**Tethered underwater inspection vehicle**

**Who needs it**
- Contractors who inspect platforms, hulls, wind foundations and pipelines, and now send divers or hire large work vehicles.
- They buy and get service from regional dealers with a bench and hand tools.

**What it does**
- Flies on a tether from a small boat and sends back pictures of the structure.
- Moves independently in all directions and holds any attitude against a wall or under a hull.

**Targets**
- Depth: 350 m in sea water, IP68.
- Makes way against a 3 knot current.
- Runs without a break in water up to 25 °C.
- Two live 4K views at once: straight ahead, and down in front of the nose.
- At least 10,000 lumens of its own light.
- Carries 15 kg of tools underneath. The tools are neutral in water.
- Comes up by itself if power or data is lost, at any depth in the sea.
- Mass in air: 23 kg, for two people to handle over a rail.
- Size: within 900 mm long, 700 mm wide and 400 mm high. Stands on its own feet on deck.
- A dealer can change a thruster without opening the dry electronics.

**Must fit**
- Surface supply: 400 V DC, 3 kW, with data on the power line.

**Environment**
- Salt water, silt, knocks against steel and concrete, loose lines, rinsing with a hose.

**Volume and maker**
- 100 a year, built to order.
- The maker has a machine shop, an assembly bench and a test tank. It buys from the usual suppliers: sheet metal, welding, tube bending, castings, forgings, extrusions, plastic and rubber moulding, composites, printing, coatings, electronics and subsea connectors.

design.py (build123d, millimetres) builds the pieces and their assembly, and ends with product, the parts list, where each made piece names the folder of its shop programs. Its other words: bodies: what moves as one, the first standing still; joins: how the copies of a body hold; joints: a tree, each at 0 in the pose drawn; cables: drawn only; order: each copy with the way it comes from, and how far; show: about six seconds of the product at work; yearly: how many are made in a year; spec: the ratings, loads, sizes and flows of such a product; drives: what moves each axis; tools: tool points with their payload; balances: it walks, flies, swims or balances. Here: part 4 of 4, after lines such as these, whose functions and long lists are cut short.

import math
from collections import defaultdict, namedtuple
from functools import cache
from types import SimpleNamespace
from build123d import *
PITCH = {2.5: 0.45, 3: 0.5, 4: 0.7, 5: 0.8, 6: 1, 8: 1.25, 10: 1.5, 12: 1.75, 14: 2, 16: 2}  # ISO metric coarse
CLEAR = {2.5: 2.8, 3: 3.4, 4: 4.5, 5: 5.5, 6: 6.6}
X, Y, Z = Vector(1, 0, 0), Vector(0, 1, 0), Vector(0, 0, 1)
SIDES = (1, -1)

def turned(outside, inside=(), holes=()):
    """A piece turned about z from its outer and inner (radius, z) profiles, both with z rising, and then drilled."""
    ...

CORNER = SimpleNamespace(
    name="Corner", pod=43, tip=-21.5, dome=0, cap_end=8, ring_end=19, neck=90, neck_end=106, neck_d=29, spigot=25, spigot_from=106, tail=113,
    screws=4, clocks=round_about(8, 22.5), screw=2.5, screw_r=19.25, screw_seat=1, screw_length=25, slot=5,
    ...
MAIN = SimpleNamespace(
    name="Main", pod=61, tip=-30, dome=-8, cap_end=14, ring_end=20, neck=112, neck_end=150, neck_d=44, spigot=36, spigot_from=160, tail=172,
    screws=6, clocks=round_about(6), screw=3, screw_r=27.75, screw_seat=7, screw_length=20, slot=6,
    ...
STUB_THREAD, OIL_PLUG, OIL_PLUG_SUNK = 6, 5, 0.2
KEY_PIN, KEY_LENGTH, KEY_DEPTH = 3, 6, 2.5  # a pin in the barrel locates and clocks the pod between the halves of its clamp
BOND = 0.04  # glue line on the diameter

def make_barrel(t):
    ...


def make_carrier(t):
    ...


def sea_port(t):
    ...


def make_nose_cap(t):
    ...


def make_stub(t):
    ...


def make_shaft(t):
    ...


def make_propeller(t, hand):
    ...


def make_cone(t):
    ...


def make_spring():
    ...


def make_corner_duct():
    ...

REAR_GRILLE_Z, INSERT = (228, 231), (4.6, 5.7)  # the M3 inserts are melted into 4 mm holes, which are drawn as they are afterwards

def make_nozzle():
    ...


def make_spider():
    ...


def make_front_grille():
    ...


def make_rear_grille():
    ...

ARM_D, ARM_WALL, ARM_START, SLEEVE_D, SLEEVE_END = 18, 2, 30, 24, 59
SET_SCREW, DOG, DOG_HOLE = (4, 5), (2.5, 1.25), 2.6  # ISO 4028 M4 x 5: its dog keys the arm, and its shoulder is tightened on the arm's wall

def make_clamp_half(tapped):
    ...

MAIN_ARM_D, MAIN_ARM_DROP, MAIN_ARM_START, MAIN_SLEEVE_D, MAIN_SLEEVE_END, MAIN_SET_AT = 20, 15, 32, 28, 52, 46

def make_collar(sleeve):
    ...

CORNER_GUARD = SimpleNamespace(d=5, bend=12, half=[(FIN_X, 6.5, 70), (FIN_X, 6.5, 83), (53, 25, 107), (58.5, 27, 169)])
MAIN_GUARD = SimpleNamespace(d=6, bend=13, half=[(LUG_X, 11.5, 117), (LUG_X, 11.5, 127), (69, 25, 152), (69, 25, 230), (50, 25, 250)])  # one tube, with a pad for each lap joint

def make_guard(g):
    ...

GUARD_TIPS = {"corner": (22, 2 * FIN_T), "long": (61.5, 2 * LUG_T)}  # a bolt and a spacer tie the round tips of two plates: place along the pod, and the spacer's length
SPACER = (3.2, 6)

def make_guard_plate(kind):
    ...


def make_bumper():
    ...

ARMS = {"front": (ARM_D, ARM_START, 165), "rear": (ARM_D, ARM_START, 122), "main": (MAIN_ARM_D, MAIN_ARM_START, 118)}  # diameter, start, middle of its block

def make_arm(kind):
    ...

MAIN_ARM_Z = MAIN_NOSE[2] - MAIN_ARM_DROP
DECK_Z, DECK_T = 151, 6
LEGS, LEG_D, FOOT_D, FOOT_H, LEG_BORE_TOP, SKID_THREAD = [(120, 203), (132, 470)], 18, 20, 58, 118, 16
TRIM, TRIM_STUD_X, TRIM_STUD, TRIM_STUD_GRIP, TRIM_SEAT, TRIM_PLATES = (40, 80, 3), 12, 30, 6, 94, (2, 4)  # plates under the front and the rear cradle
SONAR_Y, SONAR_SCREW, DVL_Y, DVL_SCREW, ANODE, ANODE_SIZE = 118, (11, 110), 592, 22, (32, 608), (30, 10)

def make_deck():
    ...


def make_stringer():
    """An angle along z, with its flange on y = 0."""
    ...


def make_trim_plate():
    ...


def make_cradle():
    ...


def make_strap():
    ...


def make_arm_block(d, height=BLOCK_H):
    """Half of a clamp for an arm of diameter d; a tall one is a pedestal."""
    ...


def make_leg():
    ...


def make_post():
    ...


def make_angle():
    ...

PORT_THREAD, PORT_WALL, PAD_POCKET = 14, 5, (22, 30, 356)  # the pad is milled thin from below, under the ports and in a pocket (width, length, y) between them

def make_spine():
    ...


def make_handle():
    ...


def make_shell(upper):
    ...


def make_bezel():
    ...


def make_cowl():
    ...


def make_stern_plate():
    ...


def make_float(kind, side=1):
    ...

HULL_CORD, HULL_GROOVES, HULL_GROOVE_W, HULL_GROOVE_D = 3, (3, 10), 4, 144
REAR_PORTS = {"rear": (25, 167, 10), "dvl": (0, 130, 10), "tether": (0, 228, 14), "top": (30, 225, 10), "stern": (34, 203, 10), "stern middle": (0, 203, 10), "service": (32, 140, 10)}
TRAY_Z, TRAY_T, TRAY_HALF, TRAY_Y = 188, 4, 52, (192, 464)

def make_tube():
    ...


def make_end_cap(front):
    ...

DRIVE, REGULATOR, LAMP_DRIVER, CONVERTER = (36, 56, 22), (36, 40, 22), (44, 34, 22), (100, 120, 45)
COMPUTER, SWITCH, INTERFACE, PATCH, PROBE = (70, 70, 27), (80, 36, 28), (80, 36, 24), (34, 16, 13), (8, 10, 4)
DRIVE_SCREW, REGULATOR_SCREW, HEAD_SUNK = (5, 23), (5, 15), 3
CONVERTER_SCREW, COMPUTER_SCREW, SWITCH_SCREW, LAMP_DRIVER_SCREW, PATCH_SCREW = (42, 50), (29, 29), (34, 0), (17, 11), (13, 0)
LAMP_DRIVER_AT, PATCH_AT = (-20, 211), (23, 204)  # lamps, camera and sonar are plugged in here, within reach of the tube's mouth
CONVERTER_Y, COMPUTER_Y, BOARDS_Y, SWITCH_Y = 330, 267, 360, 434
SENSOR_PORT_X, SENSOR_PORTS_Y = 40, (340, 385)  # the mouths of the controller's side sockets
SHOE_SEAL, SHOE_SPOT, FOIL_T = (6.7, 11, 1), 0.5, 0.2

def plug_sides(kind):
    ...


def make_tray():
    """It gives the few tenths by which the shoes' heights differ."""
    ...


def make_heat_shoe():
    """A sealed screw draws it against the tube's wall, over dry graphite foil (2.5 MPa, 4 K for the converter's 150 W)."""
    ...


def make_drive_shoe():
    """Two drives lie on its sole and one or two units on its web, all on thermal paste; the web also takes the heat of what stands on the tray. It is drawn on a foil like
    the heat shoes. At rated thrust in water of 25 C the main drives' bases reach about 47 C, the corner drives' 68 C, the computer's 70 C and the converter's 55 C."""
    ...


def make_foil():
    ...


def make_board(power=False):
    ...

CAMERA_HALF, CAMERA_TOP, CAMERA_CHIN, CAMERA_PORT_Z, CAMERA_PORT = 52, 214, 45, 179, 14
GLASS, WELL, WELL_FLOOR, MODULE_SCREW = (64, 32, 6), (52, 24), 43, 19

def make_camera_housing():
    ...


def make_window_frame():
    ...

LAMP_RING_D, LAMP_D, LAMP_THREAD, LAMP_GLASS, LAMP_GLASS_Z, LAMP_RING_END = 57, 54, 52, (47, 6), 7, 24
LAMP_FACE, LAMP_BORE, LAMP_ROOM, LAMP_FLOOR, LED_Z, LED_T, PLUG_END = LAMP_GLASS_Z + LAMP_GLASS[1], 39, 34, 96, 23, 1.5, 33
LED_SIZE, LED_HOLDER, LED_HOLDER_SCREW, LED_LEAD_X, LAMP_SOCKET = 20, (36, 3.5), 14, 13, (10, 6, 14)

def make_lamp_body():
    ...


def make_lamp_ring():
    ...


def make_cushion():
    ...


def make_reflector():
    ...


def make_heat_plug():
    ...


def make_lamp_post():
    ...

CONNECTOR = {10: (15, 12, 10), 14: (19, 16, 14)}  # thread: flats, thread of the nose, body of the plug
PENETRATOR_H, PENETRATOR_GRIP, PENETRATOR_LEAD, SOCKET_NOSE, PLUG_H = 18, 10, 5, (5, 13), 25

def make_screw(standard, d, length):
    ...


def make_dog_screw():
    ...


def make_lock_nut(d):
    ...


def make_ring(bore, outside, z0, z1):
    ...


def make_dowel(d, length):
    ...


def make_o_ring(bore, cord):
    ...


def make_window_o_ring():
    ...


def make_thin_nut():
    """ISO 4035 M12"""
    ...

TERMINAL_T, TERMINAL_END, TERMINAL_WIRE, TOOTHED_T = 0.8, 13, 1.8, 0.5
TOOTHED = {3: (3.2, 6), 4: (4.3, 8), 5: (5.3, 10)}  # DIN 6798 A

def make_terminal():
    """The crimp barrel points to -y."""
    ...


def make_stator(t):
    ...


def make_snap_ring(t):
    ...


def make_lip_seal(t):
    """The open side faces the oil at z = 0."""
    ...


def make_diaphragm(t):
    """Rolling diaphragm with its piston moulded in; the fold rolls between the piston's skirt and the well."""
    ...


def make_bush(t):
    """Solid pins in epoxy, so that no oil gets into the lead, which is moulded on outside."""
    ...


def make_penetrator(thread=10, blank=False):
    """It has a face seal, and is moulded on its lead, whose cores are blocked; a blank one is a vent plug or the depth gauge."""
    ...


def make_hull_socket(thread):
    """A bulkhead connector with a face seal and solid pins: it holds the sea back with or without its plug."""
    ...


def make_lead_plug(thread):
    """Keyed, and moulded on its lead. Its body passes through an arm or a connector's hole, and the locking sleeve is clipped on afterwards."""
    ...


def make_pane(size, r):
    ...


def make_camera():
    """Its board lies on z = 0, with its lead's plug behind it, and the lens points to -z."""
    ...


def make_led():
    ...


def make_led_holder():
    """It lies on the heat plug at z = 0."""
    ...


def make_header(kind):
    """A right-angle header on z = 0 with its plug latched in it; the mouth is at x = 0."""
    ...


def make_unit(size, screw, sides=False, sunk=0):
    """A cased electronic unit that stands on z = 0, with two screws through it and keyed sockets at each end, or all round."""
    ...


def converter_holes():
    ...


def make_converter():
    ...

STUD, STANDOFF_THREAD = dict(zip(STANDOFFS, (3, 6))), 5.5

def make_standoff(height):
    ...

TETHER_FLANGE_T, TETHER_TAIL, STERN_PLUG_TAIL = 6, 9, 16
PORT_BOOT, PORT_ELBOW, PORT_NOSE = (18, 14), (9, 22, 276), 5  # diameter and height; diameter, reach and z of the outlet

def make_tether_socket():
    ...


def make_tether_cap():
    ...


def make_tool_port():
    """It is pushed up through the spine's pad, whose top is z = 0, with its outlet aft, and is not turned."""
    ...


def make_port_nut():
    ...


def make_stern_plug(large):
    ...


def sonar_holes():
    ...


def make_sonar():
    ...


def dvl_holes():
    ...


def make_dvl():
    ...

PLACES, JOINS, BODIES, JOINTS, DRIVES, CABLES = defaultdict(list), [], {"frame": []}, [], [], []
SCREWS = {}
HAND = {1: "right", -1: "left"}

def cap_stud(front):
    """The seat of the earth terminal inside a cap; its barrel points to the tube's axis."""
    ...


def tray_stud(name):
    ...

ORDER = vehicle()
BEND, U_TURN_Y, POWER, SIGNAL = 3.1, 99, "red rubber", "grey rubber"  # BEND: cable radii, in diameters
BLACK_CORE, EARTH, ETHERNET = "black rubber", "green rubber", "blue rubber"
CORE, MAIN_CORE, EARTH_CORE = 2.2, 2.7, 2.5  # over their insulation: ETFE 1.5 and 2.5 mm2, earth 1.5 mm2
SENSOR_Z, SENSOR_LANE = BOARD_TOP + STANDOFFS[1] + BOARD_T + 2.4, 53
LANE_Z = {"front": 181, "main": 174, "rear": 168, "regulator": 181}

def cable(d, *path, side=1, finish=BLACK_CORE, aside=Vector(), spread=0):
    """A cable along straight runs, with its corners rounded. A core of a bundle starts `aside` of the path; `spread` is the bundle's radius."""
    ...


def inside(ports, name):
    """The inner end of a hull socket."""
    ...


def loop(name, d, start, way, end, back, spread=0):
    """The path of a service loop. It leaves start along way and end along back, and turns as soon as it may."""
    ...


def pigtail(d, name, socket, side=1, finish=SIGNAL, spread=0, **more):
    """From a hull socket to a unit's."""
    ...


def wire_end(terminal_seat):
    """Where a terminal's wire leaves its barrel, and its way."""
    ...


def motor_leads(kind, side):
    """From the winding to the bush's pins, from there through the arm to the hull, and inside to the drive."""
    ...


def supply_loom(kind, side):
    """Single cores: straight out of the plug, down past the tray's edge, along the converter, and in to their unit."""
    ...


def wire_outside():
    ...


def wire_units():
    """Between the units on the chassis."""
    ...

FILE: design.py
def wire_caps():
    back, low, high = SWITCH_Y + SWITCH[1] / 2 - 1, TRAY_Z + 8, TRAY_Z + 20
    for s in SIDES:
        pigtail(2.5, "lamp", (s * LAMP_DRIVER_AT[0] + 8, LAMP_DRIVER_AT[1] - LAMP_DRIVER[1] / 2 + 1, TRAY_Z + LAMP_DRIVER[2] / 2), s, POWER)
        pigtail(3, "top", (30, back, high), s)
        pigtail(3, "stern", (18, back, low), s)
    pigtail(3, "stern middle", (0, back, high))
    pigtail(3, "dvl", (0, back, low))
    pigtail(5, "tether", (0, back, TRAY_Z + SWITCH[2] + INTERFACE[2] / 2), finish="yellow rubber")
    for name, s in (("camera", -1), ("sonar", 1)):
        pigtail(3 if name == "camera" else 2.5, name, (PATCH_AT[0] + 5 * s, PATCH_AT[1] - PATCH[1] / 2 + 1, TRAY_Z + PATCH[2] / 2))
    gauge = loop("gauge", 2, inside(REAR_PORTS, "service"), -Y, Vector(61, 450, 214), Y)
    cable(2, *gauge, (61, 410, 214), (SENSOR_LANE, 400, SENSOR_Z), (SENSOR_LANE, SENSOR_PORTS_Y[1], SENSOR_Z), (SENSOR_PORT_X, SENSOR_PORTS_Y[1], SENSOR_Z), side=-1, finish=SIGNAL)
    for name in ("front", "rear"):
        cable(EARTH_CORE, *loop(f"{name} earth", EARTH_CORE, *wire_end(cap_stud(name == "front")), *wire_end(tray_stud(name))), finish=EARTH)


def wire_up():
    for kind in ARMS:
        for side in SIDES:
            motor_leads(kind, side)
    for kind in LANE_Z:
        for side in plug_sides(kind):
            supply_loom(kind, side)
    wire_outside()
    wire_units()
    wire_caps()


wire_up()


def copies(name, piece):
    return [at * piece for at in PLACES[name]]


if __name__ == "__main__":
    assembly = Compound(children=[
        *copies("Deck", make_deck()),  # Deck
        *copies("Upper shell", make_shell(True)),  # Upper shell
        *copies("Lower shell", make_shell(False)),  # Lower shell
        *copies("Nose cowl", make_cowl()),  # Nose cowl
        *copies("Bezel", make_bezel()),  # Bezel
        *copies("Stern plate", make_stern_plate()),  # Stern plate
        *copies("Handle", make_handle()),  # Handle
        *copies("Cradle", make_cradle()),  # Cradle
        *copies("Strap", make_strap()),  # Strap
        *copies("Spine", make_spine()),  # Spine
        *copies("Stringer", make_stringer()),  # Stringer
        *copies("Trim plate", make_trim_plate()),  # Trim plate
        *copies("Leg", make_leg()),  # Leg
        *copies("Shell post", make_post()),  # Shell post
        *copies("Angle", make_angle()),  # Angle
        *copies("Arm block", make_arm_block(ARM_D)),  # Arm block
        *copies("Main arm block", make_arm_block(MAIN_ARM_D)),  # Main arm block
        *copies("Pedestal", make_arm_block(MAIN_ARM_D, MAIN_ARM_Z - DECK_Z)),  # Pedestal
        *copies("Front arm", make_arm("front")),  # Front arm
        *copies("Rear arm", make_arm("rear")),  # Rear arm
        *copies("Main arm", make_arm("main")),  # Main arm
        *copies("Bow float", make_float("bow")),  # Bow float
        *copies("Upper float right", make_float("upper", 1)),  # Upper float right
        *copies("Upper float left", make_float("upper", -1)),  # Upper float left
        *copies("Lower float right", make_float("lower", 1)),  # Lower float right
        *copies("Lower float left", make_float("lower", -1)),  # Lower float left
        *copies("Pressure tube", make_tube()),  # Pressure tube
        *copies("Front cap", make_end_cap(True)),  # Front cap
        *copies("Rear cap", make_end_cap(False)),  # Rear cap
        *copies("Tray", make_tray()),  # Tray
        *copies("Heat shoe", make_heat_shoe()),  # Heat shoe
        *copies("Drive shoe", make_drive_shoe()),  # Drive shoe
        *copies("Heat foil", make_foil()),  # Heat foil
        *copies("Distribution board", make_board(power=True)),  # Distribution board
        *copies("Controller board", make_board()),  # Controller board
        *copies("Camera housing", make_camera_housing()),  # Camera housing
        *copies("Window frame", make_window_frame()),  # Window frame
        *copies("Lamp cushion", make_cushion()),  # Lamp cushion
        *copies("Lamp body", make_lamp_body()),  # Lamp body
        *copies("Lamp ring", make_lamp_ring()),  # Lamp ring
        *copies("Reflector", make_reflector()),  # Reflector
        *copies("Heat plug", make_heat_plug()),  # Heat plug
        *copies("Lamp post", make_lamp_post()),  # Lamp post
        *copies("Corner barrel", make_barrel(CORNER)),  # Corner barrel
        *copies("Corner carrier", make_carrier(CORNER)),  # Corner carrier
        *copies("Corner nose cap", make_nose_cap(CORNER)),  # Corner nose cap
        *copies("Corner stub", make_stub(CORNER)),  # Corner stub
        *copies("Corner shaft", make_shaft(CORNER)),  # Corner shaft
        *copies("Corner cone", make_cone(CORNER)),  # Corner cone
        *copies("Corner propeller right", make_propeller(CORNER, 1)),  # Corner propeller right
        *copies("Corner propeller left", make_propeller(CORNER, -1)),  # Corner propeller left
        *copies("Corner stator", make_stator(CORNER)),  # Corner stator
        *copies("Corner rotor", make_ring(CORNER.rotor_bore + BOND, CORNER.rotor, CORNER.stack[0] - 1, CORNER.stack[1] + 1)),  # Corner rotor
        *copies("Corner bearing outer ring", make_ring(CORNER.inner_ring + 0.4, CORNER.bearing, 0, CORNER.bearing_w)),  # Corner bearing outer ring
        *copies("Corner bearing inner ring", make_ring(CORNER.shaft, CORNER.inner_ring, 0, CORNER.bearing_w)),  # Corner bearing inner ring
        *copies("Corner snap ring", make_snap_ring(CORNER)),  # Corner snap ring
        *copies("Corner shaft seal", make_lip_seal(CORNER)),  # Corner shaft seal
        *copies("Corner O-ring", make_o_ring(CORNER.cord_floor, CORNER.cord)),  # Corner O-ring
        *copies("Corner diaphragm", make_diaphragm(CORNER)),  # Corner diaphragm
        *copies("Corner cable bush", make_bush(CORNER)),  # Corner cable bush
        *copies("Corner drive pin", make_dowel(CORNER.pin, CORNER.pin_length)),  # Corner drive pin
        *copies("Main barrel", make_barrel(MAIN)),  # Main barrel
        *copies("Main carrier", make_carrier(MAIN)),  # Main carrier
        *copies("Main nose cap", make_nose_cap(MAIN)),  # Main nose cap
        *copies("Main stub", make_stub(MAIN)),  # Main stub
        *copies("Main shaft", make_shaft(MAIN)),  # Main shaft
        *copies("Main cone", make_cone(MAIN)),  # Main cone
        *copies("Main propeller right", make_propeller(MAIN, 1)),  # Main propeller right
        *copies("Main propeller left", make_propeller(MAIN, -1)),  # Main propeller left
        *copies("Main stator", make_stator(MAIN)),  # Main stator
        *copies("Main rotor", make_ring(MAIN.rotor_bore + BOND, MAIN.rotor, MAIN.stack[0] - 1, MAIN.stack[1] + 1)),  # Main rotor
        *copies("Main bearing outer ring", make_ring(MAIN.inner_ring + 0.4, MAIN.bearing, 0, MAIN.bearing_w)),  # Main bearing outer ring
        *copies("Main bearing inner ring", make_ring(MAIN.shaft, MAIN.inner_ring, 0, MAIN.bearing_w)),  # Main bearing inner ring
        *copies("Main snap ring", make_snap_ring(MAIN)),  # Main snap ring
        *copies("Main shaft seal", make_lip_seal(MAIN)),  # Main shaft seal
        *copies("Main O-ring", make_o_ring(MAIN.cord_floor, MAIN.cord)),  # Main O-ring
        *copies("Main diaphragm", make_diaphragm(MAIN)),  # Main diaphragm
        *copies("Main cable bush", make_bush(MAIN)),  # Main cable bush
        *copies("Main drive pin", make_dowel(MAIN.pin, MAIN.pin_length)),  # Main drive pin
        *copies("Compensator spring", make_spring()),  # Compensator spring
        *copies("Corner duct", make_corner_duct()),  # Corner duct
        *copies("Nozzle", make_nozzle()),  # Nozzle
        *copies("Spider", make_spider()),  # Spider
        *copies("Front grille", make_front_grille()),  # Front grille
        *copies("Rear grille", make_rear_grille()),  # Rear grille
        *copies("Clamp half", make_clamp_half(False)),  # Clamp half
        *copies("Tapped clamp half", make_clamp_half(True)),  # Tapped clamp half
        *copies("Main collar", make_collar(True)),  # Main collar
        *copies("Collar cap", make_collar(False)),  # Collar cap
        *copies("Corner guard", make_guard(CORNER_GUARD)),  # Corner guard
        *copies("Main guard", make_guard(MAIN_GUARD)),  # Main guard
        *copies("Corner guard plate", make_guard_plate("corner")),  # Corner guard plate
        *copies("Long guard plate", make_guard_plate("long")),  # Long guard plate
        *copies("Short guard plate", make_guard_plate("short")),  # Short guard plate
        *copies("Lap guard plate", make_guard_plate("lap")),  # Lap guard plate
        *copies("Bumper", make_bumper()),  # Bumper
        *copies("Oil plug", make_screw("ISO4026", OIL_PLUG, OIL_PLUG)),  # Oil plug
        *copies("Bonded seal M6", make_ring(*SHOE_SEAL[:2], 0, SHOE_SEAL[2])),  # Bonded seal M6
        *copies("Toothed washer M3", make_ring(*TOOTHED[3], 0, TOOTHED_T)),  # Toothed washer M3
        *copies("Toothed washer M4", make_ring(*TOOTHED[4], 0, TOOTHED_T)),  # Toothed washer M4
        *copies("Toothed washer M5", make_ring(*TOOTHED[5], 0, TOOTHED_T)),  # Toothed washer M5
        *copies("Spacer 6x8", make_ring(*SPACER, 0, GUARD_TIPS["corner"][1])),  # Spacer 6x8
        *copies("Spacer 6x17", make_ring(*SPACER, 0, GUARD_TIPS["long"][1])),  # Spacer 6x17
        *copies("Trim stud", turned([(1.5, -TRIM_STUD), (2, 0.5 - TRIM_STUD), (2, -0.5), (1.5, 0)])),  # Trim stud
        *copies("Window O-ring", make_window_o_ring()),  # Window O-ring
        *copies("Thin nut M12", make_thin_nut()),  # Thin nut M12
        *copies("Earth terminal", make_terminal()),  # Earth terminal
        *copies("Lead sleeve", make_ring(1.7, 3 - BOND, 0, PLUG_END - LED_Z - LED_T)),  # Lead sleeve
        *copies("Key pin", make_dowel(KEY_PIN, KEY_LENGTH)),  # Key pin
        *copies("Hull O-ring", make_o_ring(HULL_GROOVE_D, HULL_CORD)),  # Hull O-ring
        *copies("Lamp O-ring", make_o_ring(40, 2)),  # Lamp O-ring
        *copies("Penetrator M10", make_penetrator()),  # Penetrator M10
        *copies("Penetrator M14", make_penetrator(CAMERA_PORT)),  # Penetrator M14
        *copies("Hull socket M10", make_hull_socket(10)),  # Hull socket M10
        *copies("Hull socket M14", make_hull_socket(14)),  # Hull socket M14
        *copies("Lead plug M10", make_lead_plug(10)),  # Lead plug M10
        *copies("Lead plug M14", make_lead_plug(14)),  # Lead plug M14
        *copies("Vent plug", make_penetrator(blank=True)),  # Vent plug
        *copies("Depth gauge", make_penetrator(blank=True)),  # Depth gauge
        *copies("Patch block", make_unit(PATCH, PATCH_SCREW)),  # Patch block
        *copies("Converter", make_converter()),  # Converter
        *copies("Thruster drive", make_unit(DRIVE, DRIVE_SCREW, sunk=HEAD_SUNK)),  # Thruster drive
        *copies("Shunt regulator", make_unit(REGULATOR, REGULATOR_SCREW, sunk=HEAD_SUNK)),  # Shunt regulator
        *copies("Main drive plug", make_header("main")),  # Main drive plug
        *copies("Drive plug", make_header("front")),  # Drive plug
        *copies("Small plug", make_header("small")),  # Small plug
        *copies("Leak probe", make_pane(PROBE, 1)),  # Leak probe
        *copies("Lamp driver", make_unit(LAMP_DRIVER, LAMP_DRIVER_SCREW, True)),  # Lamp driver
        *copies("Vision computer", make_unit(COMPUTER, COMPUTER_SCREW, True)),  # Vision computer
        *copies("Ethernet switch", make_unit(SWITCH, SWITCH_SCREW, True)),  # Ethernet switch
        *copies("Tether interface", make_unit(INTERFACE, SWITCH_SCREW, True)),  # Tether interface
        *copies("Standoff M3x6", make_standoff(6)),  # Standoff M3x6
        *copies("Standoff M3x25", make_standoff(25)),  # Standoff M3x25
        *copies("Camera", make_camera()),  # Camera
        *copies("Camera glass", make_pane(GLASS, 4.5)),  # Camera glass
        *copies("Lamp glass", turned([(LAMP_GLASS[0] / 2, 0), (LAMP_GLASS[0] / 2, LAMP_GLASS[1])])),  # Lamp glass
        *copies("LED", make_led()),  # LED
        *copies("LED holder", make_led_holder()),  # LED holder
        *copies("Lamp socket", make_pane(LAMP_SOCKET, 1)),  # Lamp socket
        *copies("Tether socket", make_tether_socket()),  # Tether socket
        *copies("Tether cap", make_tether_cap()),  # Tether cap
        *copies("Tool port", make_tool_port()),  # Tool port
        *copies("Tool port nut", make_port_nut()),  # Tool port nut
        *copies("Large stern plug", make_stern_plug(True)),  # Large stern plug
        *copies("Small stern plug", make_stern_plug(False)),  # Small stern plug
        *copies("Avoidance sonar", make_sonar()),  # Avoidance sonar
        *copies("Doppler log", make_dvl()),  # Doppler log
        *copies("Anode", make_ring(CLEAR[4], ANODE_SIZE[0], 0, ANODE_SIZE[1])),  # Anode
        *copies("Threaded insert", make_ring(3, INSERT[0], 0, INSERT[1])),  # Threaded insert
        *copies("Washer M4", make_ring(4.3, 9, 0, 0.8)),  # Washer M4
        *copies("Lock nut M3", make_lock_nut(3)),  # Lock nut M3
        *copies("Lock nut M4", make_lock_nut(4)),  # Lock nut M4
        *copies("Lock nut M5", make_lock_nut(5)),  # Lock nut M5
        *copies("Lock nut M6", make_lock_nut(6)),  # Lock nut M6
        *copies("Lock nut M8", make_lock_nut(8)),  # Lock nut M8
        *copies("Button screw M3x16", make_screw("ISO7380", 3, 16)),  # Button screw M3x16
        *copies("Button screw M3x22", make_screw("ISO7380", 3, 22)),  # Button screw M3x22
        *copies("Button screw M3x35", make_screw("ISO7380", 3, 35)),  # Button screw M3x35
        *copies("Button screw M3x8", make_screw("ISO7380", 3, 8)),  # Button screw M3x8
        *copies("Button screw M4x10", make_screw("ISO7380", 4, 10)),  # Button screw M4x10
        *copies("Cap screw M2.5x10", make_screw("ISO4762", 2.5, 10)),  # Cap screw M2.5x10
        *copies("Cap screw M2.5x25", make_screw("ISO4762", 2.5, 25)),  # Cap screw M2.5x25
        *copies("Cap screw M3x10", make_screw("ISO4762", 3, 10)),  # Cap screw M3x10
        *copies("Cap screw M3x12", make_screw("ISO4762", 3, 12)),  # Cap screw M3x12
        *copies("Cap screw M3x14", make_screw("ISO4762", 3, 14)),  # Cap screw M3x14
        *copies("Cap screw M3x16", make_screw("ISO4762", 3, 16)),  # Cap screw M3x16
        *copies("Cap screw M3x20", make_screw("ISO4762", 3, 20)),  # Cap screw M3x20
        *copies("Cap screw M3x25", make_screw("ISO4762", 3, 25)),  # Cap screw M3x25
        *copies("Cap screw M3x30", make_screw("ISO4762", 3, 30)),  # Cap screw M3x30
        *copies("Cap screw M3x55", make_screw("ISO4762", 3, 55)),  # Cap screw M3x55
        *copies("Cap screw M3x6", make_screw("ISO4762", 3, 6)),  # Cap screw M3x6
        *copies("Cap screw M4x10", make_screw("ISO4762", 4, 10)),  # Cap screw M4x10
        *copies("Cap screw M4x12", make_screw("ISO4762", 4, 12)),  # Cap screw M4x12

        *copies("Cap screw M4x14", make_screw("ISO4762", 4, 14)),  # Cap screw M4x14
        *copies("Cap screw M4x16", make_screw("ISO4762", 4, 16)),  # Cap screw M4x16
        *copies("Cap screw M4x25", make_screw("ISO4762", 4, 25)),  # Cap screw M4x25
        *copies("Cap screw M4x6", make_screw("ISO4762", 4, 6)),  # Cap screw M4x6
        *copies("Cap screw M4x8", make_screw("ISO4762", 4, 8)),  # Cap screw M4x8
        *copies("Cap screw M5x16", make_screw("ISO4762", 5, 16)),  # Cap screw M5x16
        *copies("Cap screw M5x25", make_screw("ISO4762", 5, 25)),  # Cap screw M5x25
        *copies("Cap screw M5x40", make_screw("ISO4762", 5, 40)),  # Cap screw M5x40
        *copies("Cap screw M5x45", make_screw("ISO4762", 5, 45)),  # Cap screw M5x45
        *copies("Cap screw M5x8", make_screw("ISO4762", 5, 8)),  # Cap screw M5x8
        *copies("Cap screw M6x16", make_screw("ISO4762", 6, 16)),  # Cap screw M6x16
        *copies("Cap screw M6x20", make_screw("ISO4762", 6, 20)),  # Cap screw M6x20
        *copies("Countersunk screw M3x10", make_screw("ISO10642", 3, 10)),  # Countersunk screw M3x10
        *copies("Countersunk screw M3x16", make_screw("ISO10642", 3, 16)),  # Countersunk screw M3x16
        *copies("Countersunk screw M3x8", make_screw("ISO10642", 3, 8)),  # Countersunk screw M3x8
        *copies("Countersunk screw M4x16", make_screw("ISO10642", 4, 16)),  # Countersunk screw M4x16
        *copies("Set screw M4x5", make_dog_screw()),  # Set screw M4x5
    ])

AL, CAST_AL, SHEET_AL, STAINLESS, POM = "aluminium 6061-T6", "aluminium A356", "aluminium 5052-H32", "stainless steel 316", "acetal (POM)"
YELLOW, BLACK, BLACK_PLASTIC, STEEL, RUBBER = "#f8e116 paint", "#222226 paint", "#1a1a1c plastic", "stainless steel", "black rubber"
ANODISED, YELLOW_PLASTIC = "#222226 anodised", "#f8e116 plastic"
A4 = {"material": STAINLESS, "finish": STEEL}
CORNER_MOTOR = "frameless brushless motor 34 x 32, 48 V, 0.45 N m at 3400 rpm, 4.5 A, Hall sensors"
MAIN_MOTOR = "frameless brushless motor 50 x 44, 48 V, 1.5 N m at 3400 rpm, 14 A, Hall sensors"


def made(folder, material, finish, **more):
    return {"folder": folder, "material": material, "finish": finish, **more}


def bought(name, material=None, finish=None, grams=None, **more):
    return {key: value for key, value in {"bought": name, "material": material, "finish": finish, "grams": grams, **more}.items() if value is not None}


def thread(male, d, start, end, pitch=None):
    return {"male": male, "d": d, "pitch": pitch or PITCH[d], "from": list(start), "to": list(end)}


def tapped(holes):
    return [thread(False, h.d, Vector(h.at), Vector(h.at) + h.along * h.depth) for h in holes]


def nose_thread(male, size):
    return thread(male, CONNECTOR[size][1], (0, 0, SOCKET_NOSE[0] + 1), (0, 0, SOCKET_NOSE[1]), 1)


def socket_threads(size):
    return [thread(True, size, (0, 0, 0), (0, 0, -PENETRATOR_GRIP)), nose_thread(True, size)]


def run(main, front, rear, seconds):
    """Turns of the right and left propeller of each pair."""
    turns = {f"{kind} {HAND[s]}": 360 * n for kind, pair in (("main", main), ("front", front), ("rear", rear)) for s, n in zip(SIDES, pair)}
    return {"move": turns, "seconds": seconds, "steady": True}


product = {
    "name": "Six-thruster inspection ROV",
    "yearly": 100,
    "pieces": {
        "Deck": made("deck", AL, ANODISED),
        "Upper shell": made("upper_shell", "HDPE", YELLOW_PLASTIC),
        "Lower shell": made("lower_shell", "HDPE", YELLOW_PLASTIC),
        "Nose cowl": made("nose_cowl", "PA12", YELLOW),
        "Bezel": made("bezel", "PA12", "#161618 plastic"),
        "Stern plate": made("stern_plate", POM, BLACK_PLASTIC),
        "Handle": made("handle", CAST_AL, BLACK),
        "Cradle": made("cradle", AL, ANODISED),
        "Strap": made("strap", AL, ANODISED),
        "Spine": made("spine", AL, ANODISED),
        "Stringer": made("stringer", AL, ANODISED),
        "Trim plate": made("trim_plate", STAINLESS, STEEL),
        "Leg": made("leg", AL, ANODISED),
        "Shell post": made("shell_post", AL, ANODISED),
        "Angle": made("angle", SHEET_AL, ANODISED),
        "Arm block": made("arm_block", AL, ANODISED),
        "Main arm block": made("main_arm_block", AL, ANODISED),
        "Pedestal": made("pedestal", AL, ANODISED),
        "Front arm": made("front_arm", AL, ANODISED),
        "Rear arm": made("rear_arm", AL, ANODISED),
        "Main arm": made("main_arm", AL, ANODISED),
        "Bow float": made("bow_float", "foam", "#2a2a2c foam"),
        "Upper float right": made("upper_float_right", "foam", "#2a2a2c foam"),
        "Upper float left": made("upper_float_left", "foam", "#2a2a2c foam"),
        "Lower float right": made("lower_float_right", "foam", "#2a2a2c foam"),
        "Lower float left": made("lower_float_left", "foam", "#2a2a2c foam"),
        "Pressure tube": made("pressure_tube", AL, ANODISED),
        "Front cap": made("front_cap", AL, ANODISED),
        "Rear cap": made("rear_cap", AL, ANODISED),
        "Tray": made("tray", SHEET_AL, "aluminium"),
        "Heat shoe": made("heat_shoe", AL, "aluminium"),
        "Drive shoe": made("drive_shoe", AL, "aluminium"),
        "Heat foil": bought("graphite thermal foil 0.2 mm, self-adhesive, die-cut 69 x 21", "graphite", "dark grey plastic", 0.4),
        "Distribution board": made("distribution_board", "FR4", "green"),
        "Controller board": made("controller_board", "FR4", "green"),
        "Camera housing": made("camera_housing", AL, ANODISED),
        "Window frame": made("window_frame", SHEET_AL, ANODISED),
        "Lamp cushion": made("lamp_cushion", "rubber EPDM", RUBBER),
        "Lamp body": made("lamp_body", AL, ANODISED, threads=[thread(True, LAMP_THREAD, (0, 0, LAMP_FACE + 2), (0, 0, LAMP_RING_END - 1.5), 1)]),
        "Lamp ring": made("lamp_ring", AL, ANODISED, threads=[thread(False, LAMP_THREAD, (0, 0, LAMP_FACE + 2), (0, 0, LAMP_RING_END), 1)]),
        "Reflector": made("reflector", AL, "aluminium"),
        "Heat plug": made("heat_plug", AL, "aluminium"),
        "Lamp post": made("lamp_post", AL, ANODISED),
        "Corner barrel": made("corner_barrel", AL, ANODISED),
        "Corner carrier": made("corner_carrier", AL, ANODISED),
        "Corner nose cap": made("corner_nose_cap", AL, ANODISED, threads=tapped([sea_port(CORNER)])),
        "Corner stub": made("corner_stub", AL, ANODISED, threads=[thread(True, STUB_THREAD, (0, 0, -2), (0, 0, -CORNER.stub_grip))]),
        "Corner shaft": made("corner_shaft", STAINLESS, STEEL),
        "Corner cone": made("corner_cone", AL, ANODISED),
        "Corner propeller right": made("corner_propeller_right", CAST_AL, BLACK),
        "Corner propeller left": made("corner_propeller_left", CAST_AL, BLACK),
        "Corner stator": bought(CORNER_MOTOR, "laminated silicon steel and copper", "copper", 135),
        "Corner rotor": bought(CORNER_MOTOR, "steel ring with neodymium magnets", "nickel", 58),
        "Corner bearing outer ring": bought("BEARING 688"),
        "Corner bearing inner ring": bought("BEARING 688"),
        "Corner snap ring": bought("bore snap ring 16 x 1", "spring steel", "blackened steel", 0.6, flexible=True),
        "Corner shaft seal": bought("rotary shaft seal 8 x 16 x 5, type A, FKM", "rubber FKM", RUBBER, 1.8),
        "Corner O-ring": bought("ORING 31.5x1.5"),
        "Corner diaphragm": bought("rolling diaphragm 22 mm with piston, NBR", "rubber NBR", RUBBER, 3),
        "Corner cable bush": bought("epoxy feed-through 9 mm, 8 solid pins, 15 A, moulded on a water-blocked 6 mm lead", "epoxy", BLACK_PLASTIC, 0.6),
        "Corner drive pin": bought("ISO2338 3x16", **A4),
        "Main barrel": made("main_barrel", AL, ANODISED),
        "Main carrier": made("main_carrier", AL, ANODISED),
        "Main nose cap": made("main_nose_cap", AL, ANODISED, threads=tapped([sea_port(MAIN)])),
        "Main stub": made("main_stub", AL, ANODISED, threads=[thread(True, STUB_THREAD, (0, 0, -2), (0, 0, -MAIN.stub_grip))]),
        "Main shaft": made("main_shaft", STAINLESS, STEEL),
        "Main cone": made("main_cone", AL, ANODISED),
        "Main propeller right": made("main_propeller_right", CAST_AL, BLACK),
        "Main propeller left": made("main_propeller_left", CAST_AL, BLACK),
        "Main stator": bought(MAIN_MOTOR, "laminated silicon steel and copper", "copper", 410),
        "Main rotor": bought(MAIN_MOTOR, "steel ring with neodymium magnets", "nickel", 195),
        "Main bearing outer ring": bought("BEARING 6900"),
        "Main bearing inner ring": bought("BEARING 6900"),
        "Main snap ring": bought("bore snap ring 22 x 1", "spring steel", "blackened steel", 0.9, flexible=True),
        "Main shaft seal": bought("rotary shaft seal 10 x 22 x 7, type A, FKM", "rubber FKM", RUBBER, 4.6),
        "Main O-ring": bought("ORING 47x2"),
        "Main diaphragm": bought("rolling diaphragm 32 mm with piston, NBR", "rubber NBR", RUBBER, 7),
        "Main cable bush": bought("epoxy feed-through 11 mm, 8 solid pins, 35 A, moulded on a water-blocked 8 mm lead", "epoxy", BLACK_PLASTIC, 1.2),
        "Main drive pin": bought("ISO2338 4x22", **A4),
        "Compensator spring": made("compensator_spring", STAINLESS, STEEL),
        "Corner duct": made("corner_duct", "PA6-GF30", BLACK_PLASTIC),
        "Nozzle": made("nozzle", "HDPE", "#2c2d31 plastic"),
        "Spider": made("spider", AL, ANODISED),
        "Front grille": made("front_grille", POM, "#38393d plastic"),
        "Rear grille": made("rear_grille", "PA12", "#38393d plastic"),
        "Clamp half": made("clamp_half", CAST_AL, BLACK),
        "Tapped clamp half": made("tapped_clamp_half", CAST_AL, BLACK),
        "Main collar": made("main_collar", CAST_AL, BLACK),
        "Collar cap": made("collar_cap", CAST_AL, BLACK),
        "Corner guard": made("corner_guard", STAINLESS, STEEL),
        "Main guard": made("main_guard", STAINLESS, STEEL),
        "Corner guard plate": made("corner_guard_plate", STAINLESS, STEEL),
        "Long guard plate": made("long_guard_plate", STAINLESS, STEEL),
        "Short guard plate": made("short_guard_plate", STAINLESS, STEEL),
        "Lap guard plate": made("lap_guard_plate", STAINLESS, STEEL),
        "Bumper": made("bumper", "rubber EPDM", RUBBER),
        "Oil plug": bought("hexagon socket screw plug M5 x 5, with thread seal", STAINLESS, STEEL, 0.5, threads=[thread(True, OIL_PLUG, (0, 0, 0), (0, 0, -OIL_PLUG))]),
        "Bonded seal M6": bought("bonded seal M6, 6.7 x 11 x 1, stainless and nitrile, 400 bar", STAINLESS, STEEL, 0.4),
        **{f"Toothed washer M{d}": bought(f"serrated lock washer DIN 6798 A {TOOTHED[d][0]}", STAINLESS, STEEL, grams) for d, grams in ((3, 0.08), (4, 0.15), (5, 0.25))},
        **{f"Spacer 6x{gap:g}": bought(f"plain spacer 3.2 x 6 x {gap:g}", STAINLESS, STEEL, round(0.16 * gap, 1)) for _, gap in GUARD_TIPS.values()},
        "Trim stud": bought(f"ROD M4x{TRIM_STUD}", **A4),
        "Set screw M4x5": bought("hexagon socket set screw with dog point, ISO 4028, M4 x 5", STAINLESS, STEEL, 0.3, threads=[thread(True, SET_SCREW[0], (0, 0, 0), (0, 0, DOG[1] - SET_SCREW[1]))]),
        "Window O-ring": bought("O-ring 49 x 1.5 NBR, laid in an oblong groove", "rubber NBR", RUBBER, 0.3),
        "Thin nut M12": bought("ISO4035 M12", **A4),
        "Earth terminal": bought("ring terminal M4 for 1.5 mm2, with locking teeth", "tinned copper", "tin", 0.7),
        "Lead sleeve": bought("insulating bush 1.7 x 3 x 8.5", "nylon", "white plastic", 0.05),
        "Key pin": bought("ISO2338 3x6", **A4),
        "Hull O-ring": bought("ORING 144x3"),
        "Lamp O-ring": bought("ORING 40x2"),
        "Penetrator M10": bought("subsea penetrator M10 with face seal, moulded on a water-blocked 5 mm lead with a two-core tail and its plug, 500 m", "anodised aluminium", ANODISED, 9, threads=[thread(True, 10, (0, 0, 0), (0, 0, -PENETRATOR_GRIP))]),
        "Penetrator M14": bought("subsea penetrator M14 with face seal, moulded on a water-blocked 5 mm lead with two micro-coaxial tails and their plugs, 500 m", "anodised aluminium", ANODISED, 16,
                                 threads=[thread(True, CAMERA_PORT, (0, 0, 0), (0, 0, -PENETRATOR_GRIP))]),
        "Hull socket M10": bought("subsea bulkhead connector M10 with face seal, solid pins and pigtail, 60 V 15 A, 500 m open-faced", "anodised aluminium", ANODISED, 8, threads=socket_threads(10)),
        "Hull socket M14": bought("subsea bulkhead connector M14 with face seal, solid pins and pigtail, 600 V 35 A, 500 m open-faced", "anodised aluminium", ANODISED, 15, threads=socket_threads(14)),
        "Lead plug M10": bought("keyed subsea plug for the M10 bulkhead connector, overmoulded on its lead, with locking sleeve", "polyurethane and acetal", BLACK_PLASTIC, 4, threads=[nose_thread(False, 10)]),
        "Lead plug M14": bought("keyed subsea plug for the M14 bulkhead connector, overmoulded on its lead, with locking sleeve", "polyurethane and acetal", BLACK_PLASTIC, 8, threads=[nose_thread(False, 14)]),
        "Patch block": bought("panel coupler with two keyed sockets at each end, 48 V 2 A", "PA66", BLACK_PLASTIC, 8),
        "Vent plug": bought("vacuum vent plug M10 with face seal, 500 m", "anodised aluminium", ANODISED, 11, threads=[thread(True, 10, (0, 0, 0), (0, 0, -PENETRATOR_GRIP))]),
        "Depth gauge": bought("depth and temperature sensor 50 bar M10, 3.3 V, I2C", "anodised aluminium", ANODISED, 11, threads=[thread(True, 10, (0, 0, 0), (0, 0, -PENETRATOR_GRIP))]),
        "Converter": bought("isolated DC-DC converter 400 V to 48 V 3000 W, baseplate cooled, with M4 output posts", "aluminium case, potted", "aluminium", 1100, threads=tapped(converter_holes())),
        "Thruster drive": bought("brushless servo drive 48 V 20 A, 40 A peak, Hall inputs, RS485", "aluminium case", "#23262b paint", 70),
        "Shunt regulator": bought("shunt regulator (brake chopper) for a 48 V bus, 52 V threshold, built-in 0.6 ohm resistor, 87 A in pulses, 25 W mean, RS485", "aluminium case", "#23262b paint", 50),
        "Main drive plug": bought("Molex Mega-Fit right-angle header, 2 x 3 contacts of 23 A, with its latching plug", "LCP and PA66", BLACK_PLASTIC, 13),
        "Drive plug": bought("Molex Mega-Fit right-angle header, 2 x 2 contacts of 23 A, with its latching plug", "LCP and PA66", BLACK_PLASTIC, 9),
        "Small plug": bought("Molex Micro-Fit right-angle header, 2 x 2 contacts of 5 A, with its latching plug", "LCP and PA66", BLACK_PLASTIC, 2),
        "Leak probe": bought("leak probe 3.3 V, two electrodes in a sponge tip, self-adhesive, with lead and plug", "FR4 and sponge", "#3060c0 plastic", 0.5),
        "Lamp driver": bought("two-channel LED driver 48 V, 2 x 1.4 A, PWM dimming", "aluminium case", "#23262b paint", 50),
        "Vision computer": bought("embedded vision computer 48 V 15 W, two camera inputs, Ethernet", "aluminium case", "#23262b paint", 170),
        "Ethernet switch": bought("PoE Ethernet switch, 8 ports, 48 V 60 W", "aluminium case", "#23262b paint", 120),
        "Tether interface": bought("tether interface 400 V DC 10 A with fuse, contactor, insulation monitor and power-line modem", "aluminium case", "#23262b paint", 140),
        "Standoff M3x6": bought("hexagon standoff M3 x 6, male-female, brass", "brass", "nickel", 1.2, threads=[thread(True, 3, (0, 0, 0), (0, 0, -STUD[6])), thread(False, 3, (0, 0, 6), (0, 0, 6 - STANDOFF_THREAD))]),
        "Standoff M3x25": bought("hexagon standoff M3 x 25, male-female, brass", "brass", "nickel", 5, threads=[thread(True, 3, (0, 0, 0), (0, 0, -STUD[25])), thread(False, 3, (0, 0, 25), (0, 0, 25 - STANDOFF_THREAD))]),
        "Camera": bought("4K camera module, 1/2.3 inch sensor, f/2.5 wide lens, 5 V 2 W", "aluminium and glass", "#101014 plastic", 22),
        "Camera glass": bought("toughened glass window 64 x 32 x 6, ground to 0.05", "glass", "clear", 30),
        "Lamp glass": bought("toughened glass disc 47 x 6", "glass", "clear", 25),
        "LED": bought("COB LED 36 V 40 W, 6000 lm, 5500 K", "aluminium core", "#e8d960 plastic", 2),
        "LED holder": bought("solderless holder 36 mm for a 20 x 20 COB LED, two poke-in terminals, 150 V 3 A", "PBT", "white plastic", 4),
        "Lamp socket": bought("keyed two-pole wire-to-wire socket with its latching plug, 250 V 3 A", "PA66", "white plastic", 1),
        "Tether socket": bought("subsea flange socket, power inlet 600 V 10 A, 4 pins, back overmoulded on a water-blocked 7 mm lead, 500 m", STAINLESS, "#3a3b40 paint", 150, threads=[thread(True, 24, (0, 0, 17), (0, 0, 29), 1.5)]),
        "Tether cap": bought("pressure cap M24 x 1.5 for the subsea connector", STAINLESS, STEEL, 55, threads=[thread(False, 24, (0, 0, 18), (0, 0, 29), 1.5)]),
        "Tool port": bought("subsea rear-mounting socket M14 x 1, 8 pins, 48 V 2 A, right-angle back overmoulded on a water-blocked 4 mm lead, 500 m", STAINLESS, "dark grey steel", 21,
                            threads=[thread(True, PORT_THREAD, (0, 0, 0), (0, 0, PORT_NOSE), 1)]),
        "Tool port nut": bought("ring nut M14 x 1 of the subsea socket", STAINLESS, "dark grey steel", 7, threads=[thread(False, PORT_THREAD, (0, 0, 0), (0, 0, 7.5), 1)]),
        "Large stern plug": bought("subsea panel socket M12, 12 pins, 48 V, back overmoulded on a water-blocked 5 mm lead, 500 m, with dummy plug and locking sleeve", "acetal and brass", BLACK_PLASTIC, 110, threads=[thread(True, 12, (0, 0, 0), (0, 0, -STERN_PLUG_TAIL))]),
        "Small stern plug": bought("subsea panel socket M12, 8 pins, 48 V, back overmoulded on a water-blocked 5 mm lead, 500 m, with dummy plug and locking sleeve", "acetal and brass", BLACK_PLASTIC, 70, threads=[thread(True, 12, (0, 0, 0), (0, 0, -STERN_PLUG_TAIL))]),
        "Avoidance sonar": bought("three-beam ranging sonar 0.4 to 7 m, 48 V 3 W, potted", "polyurethane, potted", BLACK_PLASTIC, 90, threads=tapped(sonar_holes())),
        "Doppler log": bought("Doppler velocity log 1 MHz, 48 V 4 W, Ethernet, potted", "polyurethane, potted", BLACK_PLASTIC, 230, threads=tapped(dvl_holes())),
        "Anode": bought("zinc disc anode 30 x 10", "zinc", "zinc", 49),
        "Threaded insert": bought("knurled heat-set insert M3 x 5.7, stainless", STAINLESS, STEEL, 0.4, threads=[thread(False, 3, (0, 0, 0), (0, 0, INSERT[1]))]),
        "Washer M4": bought("ISO7089 M4", **A4),
        "Lock nut M3": bought("ISO10511 M3", **A4),
        "Lock nut M4": bought("ISO10511 M4", **A4),
        "Lock nut M5": bought("ISO7040 M5", **A4),
        "Lock nut M6": bought("ISO7040 M6", **A4),
        "Lock nut M8": bought("ISO7040 M8", **A4),
        **{name: bought(f"{standard} M{d}x{length}", **A4) for name, (standard, d, length) in SCREWS.items()}},
    "bodies": BODIES,
    "joins": JOINS,
    "joints": JOINTS,
    "drives": DRIVES,
    "tools": [{"on": "Deck-1", "at": [0, sum(y for _, y in LEGS) / 2, 0], "payload_kg": 15}],
    "balances": True,
    # Every lead in the water is water-blocked, is moulded to what it serves, and ends in a keyed plug on a solid-pin socket of the hull. Inside, pigtails plug into the units.
    # 400 V DC, 8 A: shore supply -> tether socket -> 7 mm lead -> tether interface (10 A fuse, contactor, insulation monitor, modem) -> converter. The stop button on shore drops this rail.
    # Data: tether -> modem -> Ethernet patch lead -> switch -> vision computer -> serial lead -> controller -> RS485 pair in each drive's loom.
    #   A TVS array guards the bus at the controller's plug. Its ports differ in pin count: leak probes 2, computer 3, depth gauge 4, sonar 5, distribution board 6.
    # Earth: the tether's third core -> tether interface -> tray -> a lead to a stud in each cap; from the rear cap a lead to the deck with its anodes, and one to the spine with straps, inlet and handle.
    #   The screws that join caps to tube, cradles to deck, and straps, inlet and handle to the spine bear on toothed washers; their seats and tapped holes are masked from the coating.
    #   The insulation monitor opens the contactor if either pole leaks to this metal. The tether itself is left off; its grip is tied to the handle.
    # Leaks: a probe at each end of the hull's lowest line, and the controller's humidity and pressure sensor, which also watches the hull's vacuum. On either alarm
    #   the controller stops the drives and has the contactor opened over the data link, and the vehicle floats up.
    # 48 V, 62 A: the converter's two M4 posts are screwed to the distribution board, which fuses each branch. With everything at its rating it gives 50 A.
    # Each branch bears its motor's peak; the peaks are for reversing a propeller, and the controller holds the sum of all drives to 56 A.
    #   shunt regulator, 20 A fuse: braking propellers return up to 4.3 J each (main) and 12 J in all, in 9 ms. It burns them at 52 V, under the rating of every part on the rail
    #   2 main drives, 14 A running and 33 A at peak: one 20 A fuse, which the converter's 62 A blow at once, and two 23 A contacts and two 1.5 mm2 cores a pole;
    #     phases of 2.5 mm2 in the hull, of 1.5 mm2 in the pod's oil, and with the Hall sensors through an 8 mm lead in the arm
    #   4 corner drives, 4.5 A running and 11 A at peak: 15 A fuse, 1.5 mm2 cores; motor and Hall sensors through a 6 mm lead in the arm
    #   lamp driver, 3 A -> a two-core 5 mm lead to each lamp -> its LED, 36 V 1.1 A. Its loom carries the controller's DIM line, which is low (off) until the controller drives it;
    #     the water cools the lamps, so the controller holds them to a quarter while the depth gauge reads air
    #   vision computer, 1 A -> patch block -> 5 mm lead -> 5 V and data of both cameras
    #   Ethernet switch, 3 A -> power and data to the Doppler log, the two tool ports on top and the three in the stern
    #   controller board, 1 A -> 3.3 V for its processor, its sensors, the leak probes and the depth gauge, and through the patch block 48 V to the sonar
    # A drive that hears nothing for 0.1 s stops. There are no brakes or fans. The boards' LEDs are service lights, read on the bench with the chassis drawn out.
    "cables": CABLES,
    "order": ORDER,
    # A positive turn screws a propeller towards its duct: down on the corner thrusters, astern on the main ones.
    "show": [run((0, 0), (3, 3), (3, 3), 1.5), {"light": True, "seconds": 0.5}, run((-5, -5), (3, 3), (3, 3), 2), run((-8, -2), (3, 3), (3, 3), 1), run((-8, -2), (6, 0), (0, 6), 1.2)],
    "spec": {"grams": 23000, "size": [700, None, None], "volts": 400, "watts": 3000, "ip": 68},
}
